We bond and mould chips on substrate strips, and need an in-line plasma cleaning system that takes strips from magazines, cleans them one after another and puts them back into magazines.
It will stand beside our bonding and moulding lines, and we will also supply it to sister plants.

1. Strips are 300 mm long, 130 wide and 1 thick. The machine must be prepared for widths of 92 and 75 without new drives or a new chamber.
2. Magazines are 146 mm wide and 312 long, with 20 slots at 10 mm pitch, and weigh 5 kg full. It must run for 15 minutes without being refilled.
3. Output is at least 100 strips an hour.
4. Our recipe is argon at 8 to 12 Pa and 13.56 MHz, 10 s per strip, with at least 500 W available. Surfaces under the strip stay below 80 °C.
5. A jam must not buckle a strip. The 75 wide one buckles at 14 N.
6. The site gives 200 V single phase, 20 A (NEMA L6-20), air at 0.5 MPa (8 mm tube), argon at 0.15 MPa (1/4 inch face seal) and a KF25 exhaust. There is no cooling water.
7. It measures at most 1900 mm wide, 900 deep and 1700 high with all handles and fittings, and weighs at most 650 kg.
8. Operators change magazines while it runs. A moving part within reach may press a hand with at most 150 N. The stop button or an opened door must cut RF, drives and air.
9. Parts that the plasma soils come out weekly from the front, with no supply line undone.
10. We expect 40 machines a year, at a build cost of at most 60,000 euros each.
11. The builder is a small special-machinery works. It can't pay for dies or moulds, and two fitters build each machine.

---

### What 36 seconds must hold

100 strips an hour leave 36 s for each. Plasma takes 10 s. The chamber holds about 4.5 litres; a 30 m³/h pump (8.3 l/s) needs 4.5 / 8.3 × ln(100,000 / 10) = 5 s to reach 10 Pa, or 10 s if the pipe halves its speed. A lid that rises 100 mm at 100 mm/s costs 2 s a cycle, and feed strokes of about 470 mm at 400 mm/s cost 1.2 s each. With venting and the pawls' strokes that adds up to some 30 s, so one strip at a time is enough.

Twenty strips last 10 minutes at that rate, so each side needs two magazines.

### Loads

- Air on the lid: 388 × 278 mm within the seal × 0.101 MPa = 10.9 kN.
- Two full magazines on a table: 100 N.
- A feed motor can push with 45 N, 70 N at its peak, and the narrowest strip buckles at 14 N.

### One strip under a lifting lid

| Choice | Taken | Alternative, and why it loses |
|---|---|---|
| Chamber | lid lifts off a fixed base | End walls with slit valves: the feed arms can't reach in, so a drive would have to work in the vacuum |
| Moving half | lid | Moving base: RF, argon and pump line would all have to flex |
| Capacity | one chamber | A second in line adds its 494 mm base: about 2200 mm wide, against 1900. It also needs a second RF set, which works against the cost aim |
| Magazines | two side by side, shifted 183 mm | Stacked: the lift doubles to 400 mm, and the table sinks to 430, below the wing's shelf at 500 |
| Closing the lid | its own weight | A 40 mm cylinder with a 16 mm rod, driving it down, adds 528 N to its weight |
| Cooling | fans on fins | Water: not on site |

Loader, waiting strip, chamber and unloader stand in line. Pump and generator lie under the deck, and the switchgear stands behind the track.

The lid's ceiling is 15 mm thick over a room of 366 × 186. It sags 0.11 × 0.101 × 186⁴ / (69,000 × 15³) = 0.06 mm. The lid holds 5.3 litres of metal: 14 kg in aluminium, 42 kg in stainless steel. Aluminium serves both the mass limit and the hand under the lid.

The lid's seal is a 4 mm cord in a groove 3.1 deep, so it is squeezed by 22%. The dovetail's mouth is 3.4 wide, which keeps the cord in place when the lid rises.

### Letting the lid sink

The cylinder only lifts. A regulator under its valve gives it 0.25 MPa: with the full 0.5 the rising lid could push with 443 N, the cylinder's 628 less its weight, and a hand may get 150. Going down, a valve keeps 0.07 MPa under the piston: 185 N of weight, less 88 N of air and about 25 N of friction, leaves 72 N. Vacuum then draws the lid tight. A rod lock holds it when the air is cut.

### A live shelf 2 mm from earth

The strip lies on the live electrode, so that the bias draws ions onto its pads. The electrode is a stack: a lower plate under the base, a 12 mm PTFE insulator, a block that rises through the base, and a top plate of 320 × 152. Inside the chamber, earthed metal stands 2 mm from its sides, too close for a discharge to strike at 10 Pa. The top plate and the earthed frame round it lie in the plasma; both are hard anodised and unscrew from above.

About half of 600 W ends as heat in the electrode. At 10 s in 30 that is 100 W. Sixteen fins and a twin fan shed an estimated 5.6 W/K, so it rises 18 K.

### Crossing without bending the strip

Two carriages share one rail in front of the track, each with its own stepper and belt. The infeed draws a strip from the magazine with a small chuck, drops its pawls behind it and pushes it in; the outfeed pushes the cleaned one out. Each arm is held by a sprung ball that lets go at 9 to 12 N, and then gives 10 mm. Without it, the motor's 45 N would buckle the strip.

The rear edge of the lane is the same for every width. Fences, front infeed rail and front pawls can be set back to further holes for 92 and 75.

### Magazine lifts

A Tr14 × 3 screw lifts each table by 200 mm; twenty slots need 190. It locks itself, so a stop leaves the magazines at their height. A 20 mm air cylinder shifts the whole lift to the second magazine, against shock absorbers.

### Making forty a year without dies

| Pieces | Material | Process | What it asks |
|---|---|---|---|
| Frame, 16 mm deck | S235 | sawn, laser cut, welded | the deck starts at 20 and is faced after stress relief |
| Skin | DC01, 1.5 mm | laser, brake, powder | bends relieved at the corners |
| Lid, base, electrodes | 6061 | milled from solid; nickel plated or anodised | round inner corners, 14 mm in the lid |
| Lifts, feed | 6061 | milled; feed beam and track anodised | plates joined by screws in their edges |
| Trays, sensor brackets, pawls | 304 | laser and brake; pawls milled | flat blanks |
| Insulator, bushes | PTFE, PEEK | milled, turned | simple sections |
| RF rod | copper | turned, silver plated | one diameter and a stud |

Pump, RF generator and matcher, valves, gauge, guides, screws, cylinders, steppers and switchgear are bought.

### Order of building

1. Weld, machine and paint the frame; install pump and generator.
2. Build the chamber base with its electrode on the bench and set it on its stands. Clamp the pump's line to it, then add lid lift and lid.
3. Fit feed and track, then the switchgear, and wire the cabinet while its sides are open.
4. Hang the side panels and bolt on the wings. Add the lifts, built on the bench, with their covers.
5. Fit doors, control panel, rear panels and roof. Test leaks, earthing and RF leakage.

### Check against the brief

| Need | Verdict |
|---|---|
| 1 Widths | Met for 130: the lane is 130.5 wide. Prepared for 92 and 75, but their top electrode, earth rail and end rails are still to be drawn |
| 2 Magazines, 15 min | Met: bays 147 wide and 316 long for 146 × 312; 40 strips last 20 min at 120 an hour |
| 3 100 an hour | To be tested; 120 estimated |
| 4 Recipe | 600 W against 500: met. Pressure to be tested: 25 sccm is 42 Pa·l/s, which at 4 l/s gives 10.6 Pa. Under 80 °C: to be tested |
| 5 Jam | To be tested; release at 9 to 12 N, after which the drive must stop from 400 mm/s within the 10 mm that the arm gives. The arm's own mass strikes the strip too, as the release sits behind it: that blow at 400 mm/s must first be worked out against 14 N, and the feed slowed if it is higher |
| 6 Supplies | Met: 12 A drawn of 20, the four connections fitted, air cooled |
| 7 Size | Met as drawn: about 1712 × 809 × 1523 mm, against 1900 × 900 × 1700; the wing covers that need 8 still lacks must stay within that |
| 7 Mass | To be weighed; 500 to 550 kg estimated |
| 8 Hand force | Feed arms met, 70 N at most, and their pawls, 65 N; closing lid met, 72 N; rising lid met, 129 N: 1257 mm² × 0.25 MPa = 314 N, less its weight of 185; whether it rises in time at that pressure is to be tested. **Missed at the magazine lifts**: the screw can press with 900 to 1400 N and the shift with 157 N, in wings that are open above. Before release they need a cover with a switch, high enough for a raised magazine, which stops that wing's lift and shift before a hand gets there and lets the rest run; the shift's stopping time must still be measured. The model doesn't yet have this cover and its switch |
| 8 Cut-off | To be tested; two safety contactors in series |
| 9 Cleaning | To be tested: the liner's four screws are reached from below, with 66 mm between raised lid and track |
| 10 Cost | Not costed: parts and fitters' hours must be priced against 60,000 euros before release. One chamber, steppers, air cylinders, bent sheet and bought RF units serve it |
| 11 Builder | No dies or moulds needed. Lifts, chamber base and feed are bench units for two fitters; building time to be tested |

I accept some weak spots. RF without a pause would heat the electrode by 54 K, and with more than 26 °C in the cabinet the 80 °C switch would end it. The matcher comes out only once the infeed track is off. The upper side panels come off only after roof and wing covers. The table passes a cover screw with 1.75 mm to spare; this one stays open until the tolerances of frame, wing and lift are added up, and needs a flatter screw if they use up the gap.

design.py (build123d, millimetres) builds the pieces and their assembly, and ends with product, the parts list, where each made piece names the folder of its shop programs. Its other words: bodies: what moves as one, the first standing still; joins: how the copies of a body hold; joints: a tree, each at 0 in the pose drawn; stops: copies that meet at the end of a range; couples: gears, screws, belts and cables; followers: pushed along until they touch; cables: drawn only; order: each copy with the way it comes from, and how far; show: about six seconds of the product at work; set: formed after fitting; prop: only held or worked on; yearly: how many are made in a year; spec: the ratings, loads, sizes and flows of such a product; drives: what moves each axis; tools: tool points with their payload; harnesses: wires and cables with their ends, holds and runs, cut to length. Part 1 of 10:

FILE: design.py
"""In-line plasma cleaning system: a cabinet with an RF vacuum chamber and strip feed, and a magazine elevator in each wing."""

import math
from collections import Counter, namedtuple

from build123d import *


UP, DOWN, LEFT, RIGHT, FRONT, BACK = (0, 0, 1), (0, 0, -1), (-1, 0, 0), (1, 0, 0), (0, -1, 0), (0, 1, 0)
CENTRE = [(0, 0)]


def both(half, middle=0):
    return (middle - half, middle + half)


def grid(us, vs):
    return [(u, v) for u in us for v in vs]


def row(first, pitch, count):
    return [first + pitch * i for i in range(count)]


def circle(d, count, start=0, at=(0, 0)):
    return [(at[0] + d / 2 * math.cos(math.radians(a)), at[1] + d / 2 * math.sin(math.radians(a))) for a in row(start, 360 / count, count)]


def around(centres, pattern):
    return [(u + du, v + dv) for u, v in centres for du, dv in pattern]


# Metric screws
PITCH = {3: 0.5, 4: 0.7, 5: 0.8, 6: 1, 8: 1.25, 10: 1.5, 12: 1.75, 16: 2}
FINE = 1.5  # pitch of the jacks, the shock absorbers and the shift cylinder's nose
CLEARANCE = {3: 3.4, 4: 4.5, 5: 5.5, 6: 6.6, 8: 9, 10: 11}
CAP_HEAD = {3: 5.5, 4: 7, 5: 8.5, 6: 10, 8: 13, 10: 16}
SUNK = {m: m + 0.5 for m in CAP_HEAD}
CAP_KEY = {3: 2.5, 4: 3, 5: 4, 6: 5, 8: 6, 10: 8}
BUTTON_KEY = {3: 2, 4: 2.5, 5: 3}
COUNTERSUNK_HEAD, COUNTERSINK = {3: 6.72}, {3: 7}  # ISO 10642
CLINCH_HOLE, CLINCH_D, CLINCH_H, CLINCH_SHANK, STUD_HEAD = {3: 4.2, 4: 5.4, 5: 6.4}, {3: 6.3, 4: 7.9, 5: 8.7}, {3: 1.5, 4: 2, 5: 2}, 0.9, 1.2
RIVET_NUT_D, RIVET_NUT_L, STANDOFF_D, RING_TERMINAL_T, EARTH_NUT_H = 7, 9, 4.2, 0.8, 4.2
PRESS, SLIP = 0.02, 0.05  # a pressed part's hole is reamed or bored so much under its size, a slipped one's so much over
K5, SET_SCREW_L = 0.004, 6  # a bearing's seat on its shaft is so much over size
FLAT, DOWEL_D, DOWEL_L = 0.5, 4, 16  # depth of the flat under a set screw; locating dowels
SENSOR_D, SENSOR_PITCH, SENSOR_L = 8, 1, 45  # barrel sensors

# Cable ties and sockets
TIE_HOLE_D, TIE_PITCH = 5.2, 13  # a tie goes through two holes in a plate, or round a bar
BAR_D, BAR_BEND, LIGHT_BAR_D, LIGHT_BAR_BEND = 10, 20, 6, 12
SOCKETS = {  # width, height and depth of the well in a unit's wall
    "Micro-Fit 2x7": (22.5, 7.5, 6), "Micro-Fit 2x12": (37.5, 7.5, 6), "pluggable 3.81 8": (32, 8, 6), "pluggable 5.08 2": (11, 9, 8), "RJ45": (12, 8.5, 13),
    "D-sub 9": (17, 8.5, 6), "D-sub 15": (25.5, 8.5, 6), "C13": (24.5, 16.5, 16), "JST VH 4": (16.5, 9, 7), "JST XA 2": (8, 6, 5), "JST XA 3": (10.5, 6, 5),
}
SOCKET_CONTACTS = {"C13": [(-7, -2, 2, 4), (7, -2, 2, 4), (0, 2, 2, 4)], "RJ45": [(0, 3, 8, 2.5)]}  # the blades of an inlet C14, IEC 60320; the eight springs as one block
M8_SOCKET_L = 7
N_THREAD, N_JACK_L, N_PLUG_L, N_GRIP = (15.88, 1.058), 18, 38, 8  # N connector, 5/8-24

# Cabinet
HALF_WIDTH, DEPTH, HEIGHT = 450, 760, 1520
SHEET, SEAM, CORNER_GAP = 1.5, 3, 0.2
BEND = 2 * SHEET
RELIEF, CORNER = BEND + 0.5, SHEET + CORNER_GAP  # where a bend and its flange end, from the outside of the next flange
DECK_Z, DECK_T = 624, 16
LANE_Y, TRACK_Z = 310, 848
STRIP_L, STRIP_W, STRIP_T = 300, 130, 1  # in magazines of 20 slots at 10
# Every width keeps its rear edge where it is, as the magazine lies against the divider or the back plate. For a narrower strip the fences, the front rail
# and the front pawls are set back; the upper electrode, earth rail and auxiliary rails are change parts, with their front lip and groove set back likewise.
STRIP_WIDTHS = (STRIP_W, 92, 75)

# Base frame
FRAME_X, FRAME_FRONT, FRAME_BACK = HALF_WIDTH - SHEET, 27, DEPTH - SHEET
FRAME_MID, FRAME_DEPTH = (FRAME_FRONT + FRAME_BACK) / 2, FRAME_BACK - FRAME_FRONT
TUBE, TUBE_WALL, TUBE_VENT, TUBE_CORNER = 50, 3, 3, 1.5  # the corner's radius is in walls
FRAME_Z, FOOT_PLATE_L, FOOT_PLATE_T, FOOT_X = 35, 70, 12, 410
POST_X, POST_YS, POST_Z = FRAME_X - TUBE / 2, both((FRAME_DEPTH - TUBE) / 2, FRAME_MID), FRAME_Z + FOOT_PLATE_T
RAIL_ZS = (FRAME_Z + TUBE / 2, 395, DECK_Z - DECK_T - TUBE / 2)
FLOOR_T = 8
FLOOR_Z = FRAME_Z + TUBE + FLOOR_T
FILLER_Z, FILLER_H, WING_CABLE_Y, WING_CABLE_Z = 406, 200, 660, 504
HOOK_X, HOOK_T = 300, 3
DROP_Y = 675  # of the row of holes under the switchgear
DECK_CABLE_HOLES = {
    **{name: (x, DROP_Y) for name, x in (("loader", -350), ("pump", -295), ("mains", -235), ("front", -180), ("base", -130), ("flow", -70), ("feeds", 105), ("air", 240), ("infeed", 300), ("unloader", 350))},
    **{name: (x, 96) for name, x in (("infeed home", -305), ("outfeed motor", -205), ("doors", -135), ("infeed motor", 180))},
    "matcher": (-85, 325),
}
DECK_TIES = {"track rear": (-250, 580), "track front": (-250, 460), "inlet": (-380, 490), "gauge": (-50, 560)}
MAINS_TIES = grid((-155, -35), [696])  # under the deck
DECK_BAR_XS, DECK_BAR_Z, BASE_BAR_YS = (-195, -45, 140), 567, (610, 665)  # tie bars under the deck, and across the base for signals and for power
PLUG_SHELF_Z, PLUG_SHELF_T, PLUG_SHELF_TIE = WING_CABLE_Z, 4, 35  # inside each grommet, and higher than the wing shelf, whose edge the leads clear; its ties are so far from the wall
CABLE_HOLE_D, CABLE_HOLE_CHAMFER, PIPE_HOLE_D, SHAFT_HOLE_D, GAS_HOLE_D = 36, 1.5, 70, 44, 25
WING_HOLE_D, CHAINS_HOLE_D, CHAINS_HOLE_AT = 44, 56, (-4, 168)  # these have grommets; both feeds' bundles cross aslant in the deck's
EYE_BOLTS = grid(both(370), (170, 610))

# Cage
CAGE, CAGE_WALL, CAGE_TOP = 30, 2, 1497
CAGE_X, CAGE_YS = FRAME_X - CAGE / 2, both((FRAME_DEPTH - CAGE) / 2, FRAME_MID)
CAGE_ZS = (DECK_Z + CAGE / 2, CAGE_TOP - CAGE / 2)
SILL_TOP, MULLION_L = DECK_Z + CAGE, CAGE_TOP - DECK_Z - 2 * CAGE
CAGE_SCREW_XS, PANEL_MID_Z = (-380, 0, 380), 1055
LUG_PITCH = 16
TIE_RAIL_Y, TIE_RAIL_Z, TIE_RAIL_H, TIE_RAIL_T, TIE_RAIL_LIP = 677, 678, 28, 2, 12
LOOM_BAR_Y, LOOM_BAR_ZS = 95, (1230, 1450)
ROOF_SCREWS = grid(both(CAGE_X), (130, 690))

# Doors and control panel
SPLIT_X, DOOR_Z, DOOR_T, CONSOLE_Z = -72, 633, 20, 1089
BROW_R, BROW_DEPTH, ROOF_Y, ROOF_RIM = 20, 61, 63, 18
PIVOT_X, PIVOT_Y, DOOR_SWING = HALF_WIDTH - 10, 8, 101
LEFT_DOOR_W, DOOR_SEAM = HALF_WIDTH + SPLIT_X - SEAM / 2, 4.5  # the upright seam lets the chamber door's brow swing past the control panel
RIGHT_DOOR_W = 2 * HALF_WIDTH - LEFT_DOOR_W - DOOR_SEAM
RIGHT_HINGE_ZS, LEFT_HINGE_ZS, CONSOLE_LUG_ZS = (720, 1400), (720, 1000), (1110, 1459)
HINGE_T, HINGE_NOSE, HINGE_LEG, HINGE_PIN, HINGE_BLOCK_H, LUG_T = 12, 6, 10, 6, 16, 3
WINDOW_X, WINDOW_Z, WINDOW_W, WINDOW_H, PANE_T, PANE_LAP = 194, 889, 415, 95, 3, 16
PANE_STUDS = grid((-180, 0, 180), both(WINDOW_H / 2 + 9))
CATCH_PLATE_Z, CATCH_PLATE_T, CATCH_X, CATCH_RISE, EAR_PITCH = 740, 4, 35, 35, 46
EARS = grid([0], both(EAR_PITCH / 2))
GRIP_XS, GRIP_L, GRIP_Y = both(135, SPLIT_X), 90, 7  # finger slots in the doors' bottom flanges
SCREEN_AT, SCREEN_W, SCREEN_H, SCREEN_CUT_W, SCREEN_CUT_H, SCREEN_DEPTH = (188, 247), 322, 250, 302, 228, 50
SCREEN_CLAMP_X, SCREEN_CLAMP_Z = 110, 103
SWITCH_Z, KEY_X, SQUARE_XS, ROUND_XS, STOP_X = 58, 69, (118, 149), row(185, 31, 3), 311
LEGEND_XS, LEGEND_ZS, LEGEND_T, SWITCH_DEPTH = (37, 268), (36, 93), 1, 40
TIE_MOUNT_AT, TIE_MOUNT_W = (13, 66), 19
CONSOLE_BAR_AT, CONSOLE_BAR_W, CONSOLE_BAR_REACH = (175, 98), 280, 52
SCREEN_SOCKETS = {"RJ45": (-90, 30), "pluggable 5.08 2": (-90, -20)}

# Front panel and hatch
FRONT_Z, FRONT_H, UPSTAND_H = 57, 539, 56
HATCH_X, HATCH_Z, HATCH_W, HATCH_H, HATCH_GAP = -387.5, 149, 115, 139, 1.5
HATCH_INSET, HATCH_PIVOT_Y, HATCH_PIN, HATCH_LUG_H, HATCH_SWING = 10, 9, 4, 12, 103.8
HATCH_MAGNET, HATCH_PLAY = (10, 3), 1

# Side and rear panels
PANEL_FRONT, LOWER_PANEL_Z, LOWER_PANEL_H, UPPER_PANEL_H = 24, 43, 353, 876
KEYHOLE_D, KEYHOLE_DROP = 11, 8
BASE_NUT_ZS = (RAIL_ZS[0], RAIL_ZS[1] - KEYHOLE_DROP, RAIL_ZS[2])
UPPER_PANEL_SCREWS = grid(CAGE_YS, (*CAGE_ZS, PANEL_MID_Z)) + [(FRAME_MID, CAGE_ZS[1])]
LOWER_PANEL_SCREWS = grid(POST_YS, BASE_NUT_ZS[:2]) + [(FRAME_MID, RAIL_ZS[0])]
INLET_YS, INLET_ZS, OUTLET_YS, OUTLET_ZS = (216, 414), (800, 900), (132, 428), (800, 927)
GUARD_YS, GUARD_H = (60, 700), 130
VENT_W, VENT_H, VENT_PITCH, VENT_LAST_Y = 6, 26, 19.5, 423
VENT_ROWS = ((90, 15), (155, 19), (220, 19), (285, 19))  # height and count
LOWER_FAN, UPPER_FAN, ELECTRODE_FAN = 160, 120, 40
FAN_T, FAN_PITCH = {160: 51, 120: 25, 40: 28}, {160: 138.5, 120: 105, 40: 32}
LOWER_FAN_AT, UPPER_FAN_AT = (270, 300), (0, 1385)
FAN_SOCKET_AT, FAN_SOCKET_H = 0.3, 6  # the first in widths from the middle of the frame's side

# Wings: from the cabinet's side, the front face and the shelf's top
WING_X, SHELF_Z, WING_W = HALF_WIDTH + 2, 500, 398
WING_RIM, WING_EDGE, WING_KEEL, WING_KINK = 412, -38, -94, 144
RIM_FRONT, RIM_SIDE, RIM_BACK = 28, 15, 24
HOOD_Y, HOOD_H, HOOD_LIP = 628, 193, 15
HOOD_D = DEPTH - HOOD_Y
HOOD_SCREWS = grid((35, 200, 365), [DEPTH - 13])
NOTCH_W, NOTCH_ZS = 28, (44, 99)
SLOT_AT, SLOT_W, SLOT_H = (338, 345), 188, 39
SLOT_NUTS = around([SLOT_AT], grid(both(99), both(24.5)))
ACCESS_AT, ACCESS_W, ACCESS_H = (539.5, 68), 354, 128
ACCESS_SCREWS, ACCESS_SPARES = grid(both(161), (-45, 55)), grid([0], (-45, 55))
LABEL_HOLES, CABLE_CLIPS = grid((86, 130), [371]), grid((660, 741), [397])
SHELF_T, PAD_T, PAD_W, PAD_H, PAD_Z, WING_BOLT_PITCH = 12, 15, 40, 190, 505, 150
SHELF_X = FRAME_X + PAD_T + SHELF_T - WING_X
GUSSET_OFFSET = 38
GUSSET_YS = (POST_YS[0] + GUSSET_OFFSET, POST_YS[1] - GUSSET_OFFSET)
PAN_SCREW_XS = (50, 120)
TAB_Z, TAB_H, TAB_FOOT, TAB_CRANK, TAB_HOLES = 740, 60, 35, (5.5, 26), (CAGE_YS[0] - SHEET, CAGE / 2)
POST_NUT_ZS = (*CAGE_ZS, PANEL_MID_Z, TAB_Z)
SHELF_TIE_YS, CROSS_TIE_XS, CROSS_TIE_Y, REED_TIE_AT = row(595, -135, 4), (560, 680), 675, (620, 744)  # under the slide base and behind it
LEDGE_T, LEDGE_W, LEDGE_SCREW_X, LEDGE_SCREW_YS = 2, 28, 378, row(122, 172, 4)

# Miniature wide guide, size 15, and profile guide, size 15
WIDE_RAIL_W, WIDE_RAIL_H, WIDE_GUIDE_H, WIDE_BLOCK_HOLES = 42, 9.5, 16, grid(both(22.5), both(10))
RAIL_W, RAIL_H, GUIDE_H, RAIL_PITCH, BLOCK_HOLES = 15, 12.5, 24, 60, grid(both(13), both(13))

# Magazine shift: from the slide base's front top edge, midway between the rails
LIFT_X, SLIDE_Y, SLIDE_Z, SHIFT_STROKE = 624, 157, 525, 183
SLIDE_XS, SLIDE_L, SLIDE_T = (-140, 98), 578, 15
JACKS, JACK_D, JACK_L, JACK_FLATS, JACK_SHOULDER, JACK_RELIEF = grid(both(85), (15, 563)), 14, 40, 17, 35, (11.8, 3)
JACK_NUT, NOSE_NUT = (19, 6), (27, 6)  # flats and height of the thin nuts, DIN 80705, that lock the jacks and hold the cylinder
SLIDE_RAIL_X, SLIDE_RAIL_Y, SLIDE_RAIL_L = 53.5, 28, 520
SLIDE_RAIL_ROWS = row(20, 40, 13)
SLIDE_RAIL_HOLES, SLIDE_RAIL_SCREWS = (grid(both(11.5), rows) for rows in (SLIDE_RAIL_ROWS, SLIDE_RAIL_ROWS[:2] + SLIDE_RAIL_ROWS[3::4]))
STOP_YS, STOP_T, STOP_H, STOP_SCREWS = (38, 552), 18, 33, grid(both(15.5), [0])
ABSORBER_Z, ABSORBER_D, ABSORBER_L, ABSORBER_STROKE, ABSORBER_REACH = 20, 14, 64, 14, 25
ABSORBER_ROD_D, ABSORBER_PISTON, ABSORBER_GUIDE, ABSORBER_TAIL = 5, 9, 12, 6  # piston and guide
SADDLE_Y, SADDLE_W, SADDLE_L, SADDLE_T = 213, 170, 320, 12
SADDLE_BLOCKS = grid(both(SLIDE_RAIL_X), (28, 290))
SHIFT_X, SHIFT_AXIS_Z, SHIFT_BRACKET_Y, SHIFT_BRACKET_T, SHIFT_BRACKET_H = -113, 16, 294, 12, 32
SHIFT_BRACKET_SCREWS, SHIFT_NOSE_D, SHIFT_NOSE_BORE, SHIFT_RECESS = grid(both(19), [0]), 20, 20.2, 4
SHIFT_SHOULDER_Y = SHIFT_BRACKET_Y + SHIFT_BRACKET_T / 2 - SHIFT_RECESS
DRIVE_LUG_T, DRIVE_LUG_SCREWS, KNUCKLE_Y, KNUCKLE_L = 6, grid([-60], (10, 48)), 4, 24
FLOAT_L, FLOAT_STUD, FLOAT_SOCKET, SHIFT_ROD_END = 32, 12, 9, -31
THROTTLES, THROTTLE_Z, THROTTLE_H = grid((-122, -105), [6]), 6, 15
TUBE_TIES = grid([-128], (80, 225))
SHIFT_PORT_X, SHIFT_PORTS, SHIFT_REEDS, SHIFT_REED_RISE = 30, (10, 252), row(40, SHIFT_STROKE, 2), 17
TRAY_T, TRAY_DROP, TRAY_SCREWS = 2, 20, grid([89], (50, 170, 290))
CHAIN_X, CHAIN_W, CHAIN_H, CHAIN_LOOP, CHAIN_LINK, CHAIN_TAB, CHAIN_NOSE_Y, CHAIN_RUN = 124, 40, 15, 77, 20, 20, 82, 290
CHAIN_BEND_Y, CHAIN_END, CHAIN_WALL = CHAIN_NOSE_Y + CHAIN_LOOP / 2, 24, 4  # the moving end's link is so long; the fixed end's screws stand in line with the walls
CHAIN_SCREWS = grid(both(CHAIN_W / 2 - CHAIN_WALL, CHAIN_X), [CHAIN_BEND_Y + CHAIN_RUN + CHAIN_TAB / 2])
CHAIN_ARM_Y, CHAIN_ARM_RISE = 178, CHAIN_LOOP - TRAY_DROP - CHAIN_H - 0.5 - WIDE_GUIDE_H - SADDLE_T
CHAIN_ARM_SCREWS = grid([72], both(10, CHAIN_ARM_Y))
CHAIN_LANES = both(TIE_PITCH / 2, CHAIN_X)  # of the sensor's cable and the motor's
TRAY_TIE_Y, ARM_TIE_Y = CHAIN_BEND_Y + CHAIN_RUN + CHAIN_TAB + 14, CHAIN_ARM_Y + 30  # strain relief at both ends of the chain
TRAY_TONGUE, TRAY_LIP, TRAY_LIP_ANGLE = 22, 10, 20

# Lift column: from the middle of its front bottom edge
COLUMN_Y, COLUMN_W, COLUMN_D, COLUMN_H, LIFT_STROKE = 228, 160, 82, 405, 200
CHEEK_T, BACK_T, FOOT_T, HEAD_T, COVER_W = 8, 12, 15, 12, 100
COLUMN_IN, COLUMN_ROOM, COLUMN_WALL_H = COLUMN_W / 2 - CHEEK_T, COLUMN_D - BACK_T, COLUMN_H - HEAD_T
SCREW_AT, LEAD = (54, 40), 3
LIFT_RAIL_XS, LIFT_RAIL_Z, LIFT_RAIL_L, RAIL_SHOULDER = (-48, 8), 205, 360, 2
FOOT_SCREWS, BACK_SCREWS = grid(both(30), (14, 38)), grid((-40, 0, 40), [FOOT_T / 2])
CHEEK_FOOT_SCREWS, CHEEK_BACK_SCREWS = grid((12, 60), [FOOT_T / 2]), grid([COLUMN_D - BACK_T / 2], row(40, 165, 3))
HEAD_CHEEK_SCREWS, HEAD_BACK_SCREWS = grid(both(COLUMN_IN + 3), [12]), grid((-50, 0), [COLUMN_D - BACK_T / 2])
CHEEK_SUNK, SLIDER_SUNK, ARM_SUNK = 5, 6, 7  # depths of counterbores
COVER_XS, COVER_ZS = both(40), (FOOT_T / 2, COLUMN_H - HEAD_T / 2)
BUMPER_AT, BUMPER_H = (0, 26), 20
BEARING_D, BEARING_BORE, BEARING_W, BEARING_RACE = 26, 10, 8, 15.1  # 6000, with clearance C3
BEARING_FLOAT = 1  # room under the screw's lower bearing
THRUST_Z, THRUST_H, THRUST_HALF, THRUST_CAP_T = 305, 20, 17.5, 3
GUARD_T, COUPLING_ROOM, COUPLING_GUARD_SCREWS = 1, 20, grid(both(10), [6])  # the room is from the screw's axis to the guard
THRUST_SCREWS, THRUST_CAP_SCREWS = grid(both(9), [THRUST_H / 2]), grid(both(13), both(13))
COUPLING_Z, COUPLING_SCREW_ZS, SCREW_END_D, NUT_FLANGE, NUT_SCREWS = 345, (8, 32), 8, 5, grid([0], both(16))
LOCK_NUT_Z, LOCK_NUT_H, LOCK_NUT_PITCH, LOCK_SCREW_Z = THRUST_Z + THRUST_H, 12, 0.75, 8
LIFT_MOTOR, LIFT_MOTOR_L, LIFT_MOTOR_PILOT, LIFT_MOTOR_SHAFT, LIFT_MOTOR_HOLES = 85, 66, 60, 14, grid(both(35), both(35))
LIFT_MOTOR_FLANGE, KNOB_Z, KNOB_D, KNOB_SCREW_Z = 10, 78, 48, 7
HOME_X, HOME_SENSOR_H = -60, 17
HOME_SENSOR_SCREWS = grid([HOME_X], (22, 36))
PLUG_AT, PLUG_Z, PLUG_BRACKET_SCREWS = (-8, 22), 28, grid([-14], both(8))
PLUG_ENDS, HOME_LEAD_Y, LIFT_MOTOR_SOCKET = (-8, 40), 7, (0, 55, 18)  # the motor's M12 socket looks down behind the column
COLUMN_LANES, COLUMN_TIE_ZS, COLUMN_TOP_TIE = both(TIE_PITCH / 2, 44), row(65, 105, 3), (-10, 380)

# Magazine table: from the middle of the edge where its top meets the back plate
TABLE_Y, TABLE_TOP_Z, UNLOADER_DROP = 566, 830, 140
TABLE_W, TABLE_D, TABLE_T, BACK_PLATE_H, FENCE_T, DIVIDER_H, FENCE_H, BAY_W = 335, 368, 12, 82, 8, 63, 31, 147
FENCE_YS = [-BAY_W - FENCE_T / 2 - y for y in (SHIFT_STROKE, 0)]
FENCE_SCREW_XS, FENCE_SPARE_YS, CLIP_XS = (-100, 17, 134), (-356, -346, -296, -279, -163, -113, -96), (-123, 40, 153)
CLIP_SCREWS, CLIP_T = grid(both(4), [0.5]), 1
DIVIDER_Y, DIVIDER_SCREW_XS = FENCE_T / 2 - SHIFT_STROKE, (-140, 0, 140)
END_STOP_X, END_STOP_T, END_STOP_ZS = 155, 3, (10, 23)
END_STOP_HOLES = grid((*both(END_STOP_X), 10), END_STOP_ZS)
END_PLATE_LAP, CORNER_PLATE_H, CORNER_LIP, DIVIDER_PLATE_H = 6, 50, (55, 10), 34
CORNER_PLATE_SCREWS, DIVIDER_PLATE_SCREWS = grid([TABLE_T / 2], (20, 44)), grid([0], (8, 28))
RIB_X, RIB_T, RIB_H, RIB_SCREW_YS, RIB_SCREW_ZS = 110, 12, 30, (DIVIDER_Y, -30), (14, 42)
ARM_X, ARM_W, ARM_L, ARM_SCREW_ZS, ARM_PIN, ARM_PIN_Z = 60, 14, 26, (20, 68), 5, 44
SLIDER_T, SLIDER_ZS, SLIDER_BLOCK_ZS, NUT_L = 40, (-42, 96), (-12, 66), 25
SLIDER_Y = TABLE_T + ARM_L
NUT_AT = (SCREW_AT[0], SLIDE_Y + SADDLE_Y + COLUMN_Y + SCREW_AT[1] - TABLE_Y - SLIDER_Y)

# Chamber: from the middle of the electrode, on the base's top
CHAMBER_X, BASE_Z, BASE_T, BASE_HALF, BASE_YS = 195, 818, 25, 247, (-113, 195)
TRACK, LIP_H, LANE_HALF, GROOVE_Y, GROOVE_W, GROOVE_H, AUX_GROOVE_H = TRACK_Z - BASE_Z, 4, STRIP_W / 2 + 0.25, 40.5, 18, 8, 12
LID_HALF, LID_YS, LID_H, LID_STROKE = 205, (-113, 185), 94, 100
ROOM_X, ROOM_Y, ROOM_H, PASSAGE_H = 183, 93, 79, 55
DARK_SPACE = 2  # gap between live and earthed parts
UPPER_X, UPPER_Y, MIDDLE_X, MIDDLE_Y, MIDDLE_H, LOWER_X, LOWER_Y, LOWER_T, INSULATOR_T = 160, 76, 130, 45, 47, 165, 80, 15, 12
LOWER_Z = -BASE_T - INSULATOR_T
CORD, SEAL_GROOVE_W, SEAL_GROOVE_H = 4, 5.2, 3.1
DOVETAIL_W, DOVETAIL_ANGLE, DOVETAIL_ENTRY_D = 7, 60, 7.5  # the lid seal's groove, and the hole by which its cutter enters
DOVETAIL_MOUTH = DOVETAIL_W - 2 * SEAL_GROOVE_H / math.tan(math.radians(DOVETAIL_ANGLE))
LID_SEAL, STACK_SEAL = (both(194), (-103, 175), 20), (both(140), both(55), 18)  # limits and corner radius
DOVETAIL_ENTRY = (0, max(LID_SEAL[1]))
STACK_BOLTS = grid((-135, -45, 45, 135), both(69)) + grid(both(154), [0])
LOCATING_BOLTS, MIDDLE_DOWELS = STACK_BOLTS[2:6:3], [(-100, -35), (100, 35)]  # two bushes and two dowels keep the electrode in line with the lane
MIDDLE_SCREWS, UPPER_SCREWS = grid(both(60), both(25)), grid(both(105), [0])
EARTH_BAR_X, KNOB_HOLES, BLEED_D = 171.5, grid(both(140), [0]), 2
EARTH_SCREWS = grid(both(EARTH_BAR_X), both(72))
GAS_PORT, GAS_BORE_D, GAS_RISER_D, GAS_CHANNEL_W, GAS_CHANNEL_H, GAS_JET_D = (-84, -15), 8, 4.5, 6, 20, 2
GAS_JETS = grid(row(-135, 45, 7), GAS_PORT[:1])
VENT_PORT, VENT_PORT_D, VALVE_RING, VALVE_GROOVE_D, VALVE_GROOVE_H = (70, 135), 5.5, (10, 1.5), 14, 1.15
GAS_VALVE_SCREWS, VENT_VALVE_SCREWS, VENT_VALVE_SOLE = grid([0], both(10.5)), grid(both(22), [0]), 4
MIDDLE_SUNK, UPPER_SUNK, RAIL_SUNK = 15, 8, 21  # depths of counterbores
BUSH_D, BUSH_HOLE, BUSH_COLLAR, BUSH_SEAT, WASHER = 10, 10.5, 8, 4, (12, 6.4, 1.6)
AUX_X, AUX_W, AUX_HALF, AUX_SCREWS = 227, 40, 111, grid([-6], both(92))
EARTH_DOWELS, AUX_DOWELS, OUTLET_SENSOR_X = grid(both(EARTH_BAR_X), [10]), grid([8], both(92)), AUX_X
AUX_PLACES = grid(both(AUX_X), [0])
CHAMBER_DOWELS = EARTH_DOWELS + around(AUX_PLACES, AUX_DOWELS)
STAND_YS, STAND_T, STAND_H, STAND_TOP_XS, STAND_FOOT_XS = (-103, 185), 16, BASE_Z - BASE_T - DECK_Z, both(235), both(175)
STAND_TIES = grid(both(210), [STAND_H - 60])
SHIELD_X, SHIELD_Y, SHIELD_H, SHIELD_SCREWS = 178, 92, 50, grid(both(189), both(60))
FIN_PITCH, FIN_T, FIN_H, AIR_GUIDE_T, AIR_GUIDE_PLAY = 6.5, 2, 16, 4, 0.3
FIN_YS = row(-10, -FIN_PITCH, 8) + row(10, FIN_PITCH, 8)
AIR_GUIDE_Y, ELECTRODE_FAN_YS = FIN_YS[-1] - FIN_PITCH / 2, both(ELECTRODE_FAN / 2)
ELECTRODE_FAN_SCREWS = [(v, v + y) for v, y in zip(both(FAN_PITCH[ELECTRODE_FAN] / 2), ELECTRODE_FAN_YS)]  # up and back
SIGHT_AT, TARGET_D, TARGET_L, TARGET_PRESS, SENSOR_NUT_H = (110, LOWER_Z - LOWER_T / 2), 12, 6, 0.03, 4  # the black plug in the electrode whose heat the infrared switch reads
LINER_T, LINER_SKIRT, LINER_SCREWS, LOCK_WASHER = 1, 22, grid(both(140), both(55)), (9, 4.3, 1)  # the washer is DIN 6796, pressed flat
VIEWPORT_AT, VIEWPORT_W, VIEWPORT_T, VIEWPORT_BORE, VIEWPORT_SCREWS = (31, 71), 35, 6, 10, grid(both(13), both(13))
GLASS_D, GLASS_T, GLASS_RING, GLASS_GROOVE_D, GLASS_GROOVE_H, GLASS_PLAY = 22, 3, (14, 2), 19.2, 1.5, 0.5
ROD_STUD, ROD_RELIEF = 8, (4.6, 2)
THERMOSTAT_AT, THERMOSTAT_H, THERMOSTAT_EAR, THERMOSTAT_SCREWS = (-170, 158), 14, 0.8, grid(both(12), [0])
MATCHER_H, MATCHER_SCREWS, MATCHER_HOLE_D, EAR_T, ROD_D, ROD_ENTRY = 106, grid(both(162), both(60)), 7, 3, 12, 10
MATCHER_Z = BASE_Z - BASE_T - SHIELD_H - MATCHER_H

# Lid lift: from the middle of the crosshead's underside
LID_LIFT_Y, LID_LIFT_Z, LID_SHAFT_X, LID_SHAFT_D, LID_SHAFT_L = 250, 853, 80, 25, 226
BRIDGE_Z, BRIDGE_T, BRIDGE_W, LIFT_POST_X, LIFT_POST_SCREW_YS = -18, 16, 80, 127, both(25)
LIFT_POST_H = LID_LIFT_Z + BRIDGE_Z - BRIDGE_T - DECK_Z
LIFT_POST_TIE_Z = 45
BUSHING_D, BUSHING_L, BUSHING_FLANGE, BUSHING_HOLES = 40, 112, 8, circle(51, 4, 45)
ROD_LOCK_L, LID_BARREL_L = 35, 151  # the lock stands on the rod end of the cylinder's barrel
LID_CYLINDER_HOLES, LID_PORTS = grid(both(20), both(20)), (-ROD_LOCK_L - 14, -ROD_LOCK_L - 137)
LID_CYLINDER_L, LOCK_PORT, LID_PORT_Y, LID_REED_X, LID_REEDS = ROD_LOCK_L + LID_BARREL_L, (16, -14), 38, -15, row(LID_PORTS[0], -LID_STROKE, 2)
LOCK_ELBOW = (LOCK_PORT[0], 34, LOCK_PORT[1] - 14)  # the mouth of the rod lock's fitting, which looks down
NIPPLE_D, NIPPLE_PITCH, NIPPLE_L, BALANCE_VALVE_L, LID_THROTTLE_PORT = 10, 1, 7, 34, (0, -20, 13)
CROSSHEAD_T, LID_HOOK_X, LID_HOOK_T, LID_HOOK_H, HOOK_FOOT_YS, HOOK_LID_YS = 20, 45, 20, 30, both(13), (-103, 130)
ROD_SLEEVE_D, ROD_SLEEVE_FLANGE, ROD_FLOAT, STOP_WASHER_D, STOP_WASHER_T, LID_BUFFER_T = 12.5, (22, 4), 0.25, 36, 5, 4
ROD_SLEEVE_L = CROSSHEAD_T + ROD_FLOAT + ROD_SLEEVE_FLANGE[1]

# Vacuum line, ISO-KF: outside, recess and tube
KF = {16: (30, 17.2, 19), 25: (40, 26.2, 28), 40: (55, 41.2, 40)}
KF_RIM, KF_WEB, KF_RECESS, KF_TAPER, KF_STUB, PIPE_WALL = 3, 3.9, 2.5, math.tan(math.radians(15)), 16, 1.5
PORT_Y, PORT_SCREWS, PORT_CLAMP_T = 135, circle(62, 6, 30), 11
PORT_SCREEN_HALF, PORT_SCREEN_HOLE, PORT_SCREEN_PITCH, PORT_SCREEN_SCREWS = (35, 24), 4, 5.5, grid(both(28), [0])
MANIFOLD_Z, MANIFOLD_L, BRANCH_REACH = BASE_Z - BASE_T - KF_WEB, 265, 55
GAUGE_DEPTH = 85  # of its branch under the top flange
KF_LEG, HOSE_L, TRAP_L, TRAP_D, VALVE_STROKE = 65, 250, 140, 102, 11
GAUGE_L, VENT_VALVE_L, GAS_VALVE_L, GAS_COIL_END, GAS_NUT_END = 110, 78, 22, 44, 30
TIE_ROD_Y, TIE_ROD_D, TIE_LUG_ZS = 38, 6, (11, 15)
VALVE_Z = MANIFOLD_Z - MANIFOLD_L - KF_WEB - KF_LEG
PIPE_Y, PUMP_X = LANE_Y + PORT_Y, CHAMBER_X - 2 * KF_LEG - HOSE_L - TRAP_L - 3 * KF_WEB
DRIP_XS, DRIP_YS, DRIP_H, MOUNT_D, MOUNT_H = both(90), (-345, 262), 15, 25, 20
PUMP_Z = FLOOR_Z + SHEET + MOUNT_H
PUMP_INLET, PUMP_SCREWS, PUMP_SOLE = VALVE_Z - KF_LEG - KF_WEB - PUMP_Z, grid(both(45), (-325, 245)), 12
PUMP_SOCKET, MIST_OUTLET = (45, 130, 220), (10, -130, 390)
GENERATOR_AT, GENERATOR_SCREWS = (262, 310), grid(both(118), both(160))
GENERATOR_BACK, GENERATOR_SOCKETS = 200, {"N": (-60, 95), "C13": (60, 42), "D-sub 15": (50, 95), "D-sub 9": (-10, 95)}
MATCHER_SIDE, MATCHER_SOCKETS = -150, {"N": (25, 76), "D-sub 9": (0, 40)}

# Strip feed: from the middle of the rail's seat
FEED_Y, FEED_Z, BEAM_HALF, BEAM_T, BEAM_TOP, FEED_RAIL_L = 128, 755, 416, 12, 90, 830
BEAM_SCREW_XS = row(-360, 180, 5)
FEED_RAIL_SCREWS = grid([x for n in (0.5, 2.5, 4.5, 6.5) for x in both(n * RAIL_PITCH)], [0])  # in every second hole
INFEED_X, INFEED_RANGE, OUTFEED_X, OUTFEED_RANGE = -335, (-33, 435), -123, (0, 477)
BELT_Z, BELT_SPAN, BELT_YS, BELT_T, PULLEY_D, PULLEY_SCREW_Z = 53, 580, (9, 18), 1.7, 30.7, 2
FEED_MOTOR, FEED_MOTOR_L, FEED_MOTOR_PILOT, FEED_MOTOR_SHAFT, FEED_MOTOR_HOLES = 56, 72, 38.1, 8, grid(both(23.5), both(23.5))
PULLEY_TEETH, BELT_PITCH, TOOTH_W, TOOTH_H = 20, 5, 3, 2
BELT_PER_TURN, TOOTH_CIRCLE = PULLEY_TEETH * BELT_PITCH, PULLEY_D - 2 * TOOTH_H + TOOTH_W
IDLER_XS = (INFEED_X - 12.5 * BELT_PITCH, OUTFEED_X + 100.5 * BELT_PITCH)  # so that the teeth lie in the clamps' grooves
IDLERS = [(IDLER_XS[0], BELT_Z), (IDLER_XS[1], -BELT_Z)]
FEED_MOTORS = [(IDLER_XS[0] + BELT_SPAN, BELT_Z), (IDLER_XS[1] - BELT_SPAN, -BELT_Z)]
BELT_MIDDLES = [((motor + idler) / 2, z) for (motor, z), idler in zip(FEED_MOTORS, IDLER_XS)]
IDLER_HEAD_D, IDLER_HEAD_Y = 14, BELT_YS[1] - 1
CARRIAGE_T, CLAMP_XS, CLAMP_YS, CLAMP_Z, CLAMP_PLATE_T = 10, (5, 35), (1, BELT_YS[1] + 1), 22.5, 5
CLAMP_SCREW_XS, CLAMP_SCREW_Y, CLAMP_HEEL = (11, 29), 4.2, BELT_YS[0] - TOOTH_W / 2
BRACKET_FOOT_ZS, BRACKET_SHELF_Z = both(4.5, CLAMP_Z), 32.5
CLAMP_FIXINGS = grid(CLAMP_SCREW_XS, [CLAMP_Z])
CLAMP_TOP = BELT_Z - PULLEY_D / 2 - BELT_T
STOP_PIN_D = 8
FEED_STOPS = [(INFEED_X + q + x + side * STOP_PIN_D / 2, CLAMP_Z) for q, x, side in zip(INFEED_RANGE, CLAMP_XS, (-1, 1))]
FEED_STOPS += [(OUTFEED_X + q - x + side * STOP_PIN_D / 2, -CLAMP_Z) for q, x, side in zip(OUTFEED_RANGE, CLAMP_XS[::-1], (-1, 1))]
PAWL_CYLINDER_T, PAWL_CYLINDER_Z, PAWL_CYLINDER_HOLES, PAWL_STROKE = 26, 74, grid(both(11), (-38, -10)), 20
PAWL_CYLINDER_Y = GUIDE_H + CARRIAGE_T + PAWL_CYLINDER_T / 2
FEED_ARM_RISE, FEED_ARM_T, FEED_ARM_W, FEED_ARM_ROOT, FEED_ARM_CRANK, RISER_H = 8, 6, 22, 28, 67, 16
FEED_ARM_Z, FEED_ARM_REACH = TRACK_Z + FEED_ARM_RISE - FEED_Z, LANE_Y - FEED_Y - PAWL_CYLINDER_Y
RELEASE_STROKE, RELEASE_H, RELEASE_BLOCK_L, RELEASE_RAIL_L, RELEASE_RAIL_W, RELEASE_RAIL_H = 10, 13, 35, 60, 12, 8  # the arm's overload release gives so far each way
RELEASE_SCREWS, RELEASE_HOLE_D, RELEASE_COUNTERBORE = grid(both(12.5), [0]), 3.5, (6, 4.5)  # miniature profile rail of size 12, holes at 25
TONGUE_W, TONGUE_Y, TONGUE_GAP, DETENT, DETENT_D, RISER_YS, RISER_WALL, RISER_TOP = 8, -26, 0.4, [(0, -21)], 2, (-36, -16), 6, 8
PLUNGER_D, PLUNGER_L, PLUNGER_BALL, PLUNGER_STROKE = 5, 12, 3, 0.9
BALL_Z = -math.sqrt(PLUNGER_BALL ** 2 - DETENT_D ** 2) / 2  # the ball's centre, seated in the tongue's hole
BALL_OUT = BALL_Z + PLUNGER_BALL / 2 + TONGUE_GAP
JAM_SENSOR_AT, JAM_SENSOR_GAP, JAM_SENSOR_D, JAM_SENSOR_PITCH, JAM_SENSOR_L = (0, FEED_ARM_T / 2), 0.4, 5, 0.5, 25
CHUCK_Y = (STRIP_W - min(STRIP_WIDTHS)) / 2  # the chuck stands in the middle of the narrowest lane
PAWL_SETTINGS = (*both(GROOVE_Y), 2 * CHUCK_Y - GROOVE_Y)  # the third is the front pawl's place for both narrower strips
FEED_ARM_SCREWS, PAWL_SCREWS, CHUCK_SCREWS = grid(both(7.5), both(10)), grid(both(5.5), [0]), [(-7.5, -4.5), (7.5, 4.5)]
JAW_GUIDES, JAW_PIN_D, JAW_PIN_HOLE, JAW_PIN_L, JAW_BUSHING_D, JAW_BUSHING_L = grid([0], both(26.5)), 5, 4.97, 36, 10, 29
JAW_HALF, CHUCK_W, CHUCK_D, LEDGE_LEAD = 33, 22, 15, (4, 2)
PAWL_W, PAWL_H, PAWL_HALF, FINGER_REACH, JAW_X, JAW_L, JAW_T, CHUCK_H, CHUCK_STROKE = 12, 13, 12, 44, -40, 6, 4, 25, 4
TRACK_X, TRACK_L, TRACK_H, TRACK_STAND_XS, TRACK_SCREW_Y, TRACK_FOOT_YS = -250, 388, 16, both(135), 75, both(55)
TRACK_STAND_H, TRACK_STAND_BAR, TRACK_HALF, TRACK_SUNK = TRACK_Z - TRACK_H - DECK_Z, 20, TRACK_SCREW_Y + 7, 8
RAMP_L, RAMP_H, TRACK_DOWELS = 8, 1.5, grid(both(TRACK_SCREW_Y), [TRACK - TRACK_H / 2])
TRACK_GAP = CHAMBER_X - BASE_HALF - TRACK_X - TRACK_L / 2
TRACK_SETTINGS = [TRACK_SCREW_Y] + [STRIP_W - width - TRACK_SCREW_Y for width in STRIP_WIDTHS]  # the rear rail's one place, and the front rail's three
GATE_XS, GATE_Y, GATE_T, GATE_HALF, GATE_HEAD = both(CHAMBER_X + BASE_HALF), 408, 3, 9, 7  # sensors at the rear edge of the inlet and the outlet

GATE_SENSORS = [(386, 812), (GATE_Y, TRACK_Z + STRIP_T / 2)]  # one looks out at the end of the magazine's rear wall, one across the gap at the strip's edge
GATE_FOOT_ZS, GATE_TOP, FLAT_SENSOR_T = ((772, 798), (BASE_Z - BASE_T, BASE_Z)), TRACK_Z + 8, 3.5
INLET_BRACKET_SCREWS, OUTLET_BRACKET_SCREWS = grid([TRACK_X + TRACK_STAND_XS[0]], (779, 791)), grid((404, 416), [BASE_Z - 17])
RAIL_DOWELS = grid((-360, 0, 360), [-(RAIL_W + DOWEL_D) / 2])
FEED_HOMES = [(INFEED_X + 30, CLAMP_Z), (OUTFEED_X - 10, -CLAMP_Z)]  # each sensor lies flush in the beam and sees its belt bracket
BELT_GUARD_HALF, BELT_GUARD_Y, BELT_GUARD_ZS, BELT_GUARD_SLOT = BELT_SPAN / 2 + 27, 22.5, (-23.5, 25), CLAMP_HEEL + 1
BELT_GUARD_SCREWS = grid((-240, 0, 240), [BELT_GUARD_ZS[1] + 7])
FEED_CHAIN_Y, FEED_CHAIN_W, FEED_CHAIN_LOOP, FEED_CHAIN_RUNS, HANGER_HALF, HANGER_SCREWS = 50, 24, 91, 275, 30, grid(both(5), [-28])
FEED_CHAIN_ENDS = (-125, 110)  # fixed near mid travel
FEED_CHAIN_BENDS = [(end + x + side * (FEED_CHAIN_RUNS - HANGER_HALF)) / 2 for end, x, side in zip(FEED_CHAIN_ENDS, (INFEED_X, OUTFEED_X), both(1))]
FEED_CHAIN_SCREWS = around([(end - side * CHAIN_TAB / 2, FEED_Y + FEED_CHAIN_Y) for end, side in zip(FEED_CHAIN_ENDS, both(1))], grid([0], both(FEED_CHAIN_W / 2 - CHAIN_WALL)))
PAWL_CYLINDER_H, PAWL_PORT_XS, FITTING_L, CHUCK_PORT_Z = 49, both(8), 12, 18
PAWL_REEDS, PAWL_REED_L, FEED_MOTOR_SOCKET = [(-3, -18), (3, -18 - PAWL_STROKE)], 16, (FEED_MOTOR / 2 + 4, -24)
HANGER_SOLE, HANGER_WING, SOLE_TIE_X = 42, (36, 74), 36  # a tie under the sole, where the chain ends
WING_TIE_X, WING_TIE_ZS = 62, (-20, 40)  # and two on the wing: where the bundle parts, and for what goes on to the arm
FEED_CHAIN_TIES = [(end - side * (CHAIN_TAB + 14), FEED_Y + FEED_CHAIN_Y) for end, side in zip(FEED_CHAIN_ENDS, both(1))]
BEAM_TIES = {"infeed home": (INFEED_X + 30, -60), "doors": (-135, -100), "infeed motor": (FEED_MOTORS[0][0], -65)}
STRIP_X = INFEED_X - FEED_ARM_CRANK + PAWL_HALF + STRIP_L / 2
STRIP_TRAVEL = OUTFEED_X + OUTFEED_RANGE[1] + FEED_ARM_CRANK + FINGER_REACH + STRIP_L / 2 - STRIP_X
STRIP_RANGE = both(STRIP_X + STRIP_TRAVEL, -STRIP_X)  # from magazine to magazine

# Switchgear and services
MIDDLE_POST_Y, MOUNTING_T, MOUNTING_Z, MOUNTING_H = 615, 6, 1080, 720
MOUNTING_Y, MOUNTING_SCREW_ZS = MIDDLE_POST_Y + CAGE / 2, both(330)
DIN_ZS, DIN_L, DIN_H, DIN_SCREW_XS = (170, -30, -230), 750, 7.5, (-365, 0, 365)
DUCT_RISE, DUCT_W, DUCT_H, DUCT_L, DUCT_SCREW_XS = 100, 40, 64, 760, both(300)
DUCT_ZS, FIELD_DUCT_Z, DUCT_ROOT = [z + DUCT_RISE for z in DIN_ZS], DIN_ZS[-1] - DUCT_RISE, 6
RISER_X, RISER_L, RISER_SCREW_ZS = (DUCT_L + DUCT_W) / 2, DUCT_ZS[0] - DUCT_ZS[2] + DUCT_W, both(150)
RISERS = grid(both(RISER_X), DUCT_ZS[1:2])
DUCT_SCREWS = grid(DUCT_SCREW_XS, DUCT_ZS + [FIELD_DUCT_Z]) + around(RISERS, grid([0], RISER_SCREW_ZS))
TERMINAL_PITCH, TIER_PITCH, TERMINAL_D, TERMINAL_DEPTH = 10, 6, 4.6, 8
STRIP_WAYS = ("pump/3* . . mains/3* . . rf/3* . earth/3* . door_1/4 door_2/4 fan/2 dump/2 cooling/3 rf_control/4* rf_power/2* electrode/3 lid/2 thermostat/2 gas/2 flow/4* vent/2 gauge/3* .")
SENSOR_WAYS = ("loader_home loader_front loader_back infeed_home outfeed_home air strip_1 strip_2 inlet_magazine inlet_overhang lid_up strip_3 outlet_magazine outlet_overhang "
               "infeed_jam infeed_up infeed_down outfeed_jam outfeed_up outfeed_down unloader_home unloader_front unloader_back spare").split()
# Rail; places along it; width, height and depth; the upper and the lower columns of terminals from the left. A dot is a gap, /3 gives a terminal three tiers or openings,
# & stacks two in one column, and before a starred one the duct's fingers are broken out. Each opening takes one wire.
DEVICES = {
    "Circuit breaker": (0, [-330], (36, 85, 70), "1 . 3", "2 . 4"),
    "Noise filter": (0, [-280], (50, 100, 65), "3 . 4", "1 2 PE"),
    "Circuit protector": (0, [-230, -190, -150], (36, 85, 70), "1 . 3", "2 . 4"),
    "Contactor": (0, [-100, -50], (45, 80, 85), "1 3 A1", "2 4 A2"),
    "Power supply": (0, [150], (60, 125, 110), "L* N* PE*", "+ . -"),
    "Safety relay": (0, [220], (70, 100, 110), "A1/2 13 23 33 stop/4* . S34", "A2 14 24 34 doors/4 S33 Y32"),
    "Safety contactor": (0, [290, 340], (48, 80, 85), "1/2 3/2 5 21 A1/2", "2 4 6 22 A2"),
    "DC protector": (1, [10], (36, 85, 70), "1 . 3", "2 . 4"),
    "Fuse block": (1, [300], (100, 70, 55), "+ - S . board/2 logic/2 coils/2 screen/2 upper_fan/2", "fan/2 cooling/2 dump/2 sensors/2"),
    "Stepper driver": (2, [-350, 350, -310, 300], (35, 118, 80), "power/2 . pulse/4*", "motor/5*"),
    "Controller": (1, [-260], (200, 90, 85), ". . . . screen* . . panel* . . power/2 coils/2 pump rf gas reset/2&safe . board* .", "rf_power/2* Y1/4* vent/2 stall . Y3/4* . Y4/4* . Y2/4* . valves* . . . inputs* . . ."),
    "Distribution block": (1, [140], (180, 50, 45), "P2 P3 M4 M5 . . . . P1 . M1 M3 M6 M7 P4 M2 S1", "M14 M13 M12 M8 S3 M9 S4 . . . . . M10 S5 M11 S6 S2"),
    "Terminal strip": (2, [-160], (250, 50, 60), STRIP_WAYS, STRIP_WAYS),
    "Sensor terminal": (2, [40], (130, 50, 70), ". . . inputs* . . . . . power/2 . .", " ".join(f"{a}/3&{b}/3" for a, b in zip(SENSOR_WAYS[::2], SENSOR_WAYS[1::2]))),
    "Valve manifold": (2, [190], (160, 80, 60), ". coils* . . . . . . . . . . . . .", "A1 B1 A5 B5 A7 A6 B6 A3* . A8* . A4* P* A2 B2"),
}
DEVICE_PLUGS = {"Controller": {"screen": "RJ45", "panel": "Micro-Fit 2x7", "board": "pluggable 3.81 8", "valves": "Micro-Fit 2x7", "inputs": "Micro-Fit 2x12"},
                "Sensor terminal": {"inputs": "Micro-Fit 2x12"}, "Valve manifold": {"coils": "Micro-Fit 2x7"}}
WIDE_PORTS = {"A3": 6, "P": 8}  # the valve manifold's other ports take a tube of 4
# Where each bundle leaves the field duct and is tied to the rail under it
RAIL_TIES = {"loader air": -363, "loader motor": -350, "loader sensors": -337, "outfeed motor": -310, "pump": -280, "mains": -250, "generator": -223, "track": -200, "front": -177, "base": -130, "flow": -73,
             "gauge": -50, "chamber left": 30, "infeed": 98, "outfeed": 111, "lid": 165, "air": 240, "chamber right": 275, "infeed motor": 300, "unloader sensors": 337, "unloader motor": 350, "unloader air": 363}
FAN_TIE = (150, 325)  # on the mounting plate
BOARD_AT, BOARD_W, BOARD_H, BOARD_T, BOARD_R, STANDOFF_L = (-90, DIN_ZS[1]), 120, 80, 1.6, 3, 16
BOARD_HOLES, BOARD_HOLE_D = grid((-55, 0, 55), both(35)), 3.2
BOARD_TERMINALS = {"supply": (-25, 34), "controller": (30, 34), "gauge": (-40, -34), "flow": (-20, -34), "lid": (20, -34), "generator": (40, -34)}
SERVICE_X, SERVICE_Y, SERVICE_W, SERVICE_T, SERVICE_Z = -30, 752, 180, 4, POST_Z + TUBE
MAINS_AT, ISOLATOR_AT, AIR_AT, GAS_AT, EXHAUST_AT = (35, 240), (35, 370), (40, 90), (-40, 90), (-40, 380)
INLET_D, INLET_DEPTH, INLET_SCREWS, ISOLATOR_BLOCK = 52, 48, grid([0], both(33)), (44, 56, 62)
INLET_TERMINALS, ISOLATOR_POLES, ISOLATOR_TERMINAL_Z = {"L": (10, -6), "N": (-10, -6), "PE": (0, 11)}, {"L": 10, "N": -10}, -50
REGULATOR_AT, FLOW_CONTROLLER_AT, FOOT_EARS = (60, 600), (-70, 560), grid(both(32), [0])
PRESSURE_SWITCH, FLOW_CONTROLLER_H = (-32, 0, 135), 125  # the first is the switch's M8 socket on the regulator
REGULATOR_OUTLET, DUMP_VALVE_L, DUMP_VALVE_PLUG = (0, -26, 102), 46, (0, 62, 23)
DOOR_EARTH_X, DOOR_EARTH_ZS, CONSOLE_EARTH_AT = 400, (880, 1100), (-106, 1200)
EARTH_TAB_X, EARTH_TAB_YS, EARTH_TAB_ZS, BLADE_X, BLADE_T, BLADE_H = 350, (130, 655), (348, 1445), 5, 0.8, 10
SERVICE_EARTHS, PLATE_EARTH, CHAMBER_EARTH = [(-25, 200), (-5, 320)], (-160, -295), (-215, 130)


# Features. A feature starts on the plane square to "way" at "level"; its points are (x, y), (x, z) or (y, z) on that plane.


def plane_at(way, level):
    return Plane.YZ.offset(level) if way[0] else Plane.XZ.offset(-level) if way[1] else Plane.XY.offset(level)


def pad(way, level, outline, length, mode=Mode.ADD):
    """Extrudes a polygon; a third number at a corner is its radius."""
    with BuildSketch(plane_at(way, level)) as sketch:
        Polygon(*[corner[:2] for corner in outline], align=None)
        for u, v, radius in [corner for corner in outline if len(corner) > 2 and corner[2]]:
            fillet(sketch.vertices().sort_by_distance((u, v, 0))[0], radius)
    extrude(sketch.sketch, amount=length, dir=way, mode=mode)


def block(xs, ys, zs, radius=0, way=UP, mode=Mode.ADD):
    """Extrudes a rectangle between limits; radius rounds the edges that run along way (UP, BACK or RIGHT)."""
    us, vs, span = (ys, zs, xs) if way[0] else (xs, zs, ys) if way[1] else (xs, ys, zs)
    pad(way, min(span), [(us[i], vs[j], radius) for i, j in ((0, 0), (1, 0), (1, 1), (0, 1))], abs(span[1] - span[0]), mode)


def pocket(xs, ys, zs, radius=0, way=UP):
    block(xs, ys, zs, radius, way, Mode.SUBTRACT)


def boss(way, level, points, d, length, mode=Mode.ADD):
    with BuildSketch(plane_at(way, level)) as sketch:
        with Locations(*points):
            Circle(d / 2)
    extrude(sketch.sketch, amount=length, dir=way, mode=mode)


def hexagon(level, flats, length, mode=Mode.ADD):
    with BuildSketch(Plane.XY.offset(level)) as sketch:
        RegularPolygon(flats / 2, 6, major_radius=False)
    extrude(sketch.sketch, amount=length, mode=mode)


def drill(way, level, points, d, depth):
    boss(way, level, points, d, depth, Mode.SUBTRACT)


def tap_blind(way, level, points, m, depth):
    drill(way, level, points, m, depth)
    drill(way, level, points, m - PITCH[m], depth + 3 * PITCH[m])


def counterbore(way, level, points, m, through, sunk=None):
    drill(way, level, points, CLEARANCE[m], through)
    drill(way, level, points, CAP_HEAD[m] + 1, sunk or SUNK[m])


def countersink(way, level, points, m, through):
    drill(way, level, points, CLEARANCE[m], through)
    for at in seats([Location()], way, level, points):
        turned([(0, 0), (COUNTERSINK[m] / 2, 0), (0, COUNTERSINK[m] / 2)], at, Mode.SUBTRACT)


def slots(way, level, points, width, length, depth):
    """Upright slots with round ends."""
    with BuildSketch(plane_at(way, level)) as sketch:
        with Locations(*points):
            SlotOverall(length, width, rotation=90)
    extrude(sketch.sketch, amount=depth, dir=way, mode=Mode.SUBTRACT)


def tie_holes(way, level, points, depth, across=(1, 0)):
    """Two holes for a cable tie at each point."""
    holes = {(u + side * across[0], v + side * across[1]) for u, v in points for side in both(TIE_PITCH / 2)}
    drill(way, level, sorted(holes), TIE_HOLE_D, depth)


def socket(kind, at, collar=0):
    """The well for a plug, under the place "at" and with its pins along x; a collar stands so high out of the unit's wall."""
    width, height, depth = SOCKETS[kind]
    with Locations(at):
        if collar:
            Box(width + 3, height + 3, collar, align=(Align.CENTER, Align.CENTER, Align.MAX))
        Box(width, height, depth, align=(Align.CENTER, Align.CENTER, Align.MAX), mode=Mode.SUBTRACT)
        for x, y, *size in SOCKET_CONTACTS.get(kind, []):
            with Locations((x, y, -depth)):
                Box(*size, depth - 0.5, align=(Align.CENTER, Align.CENTER, Align.MIN))
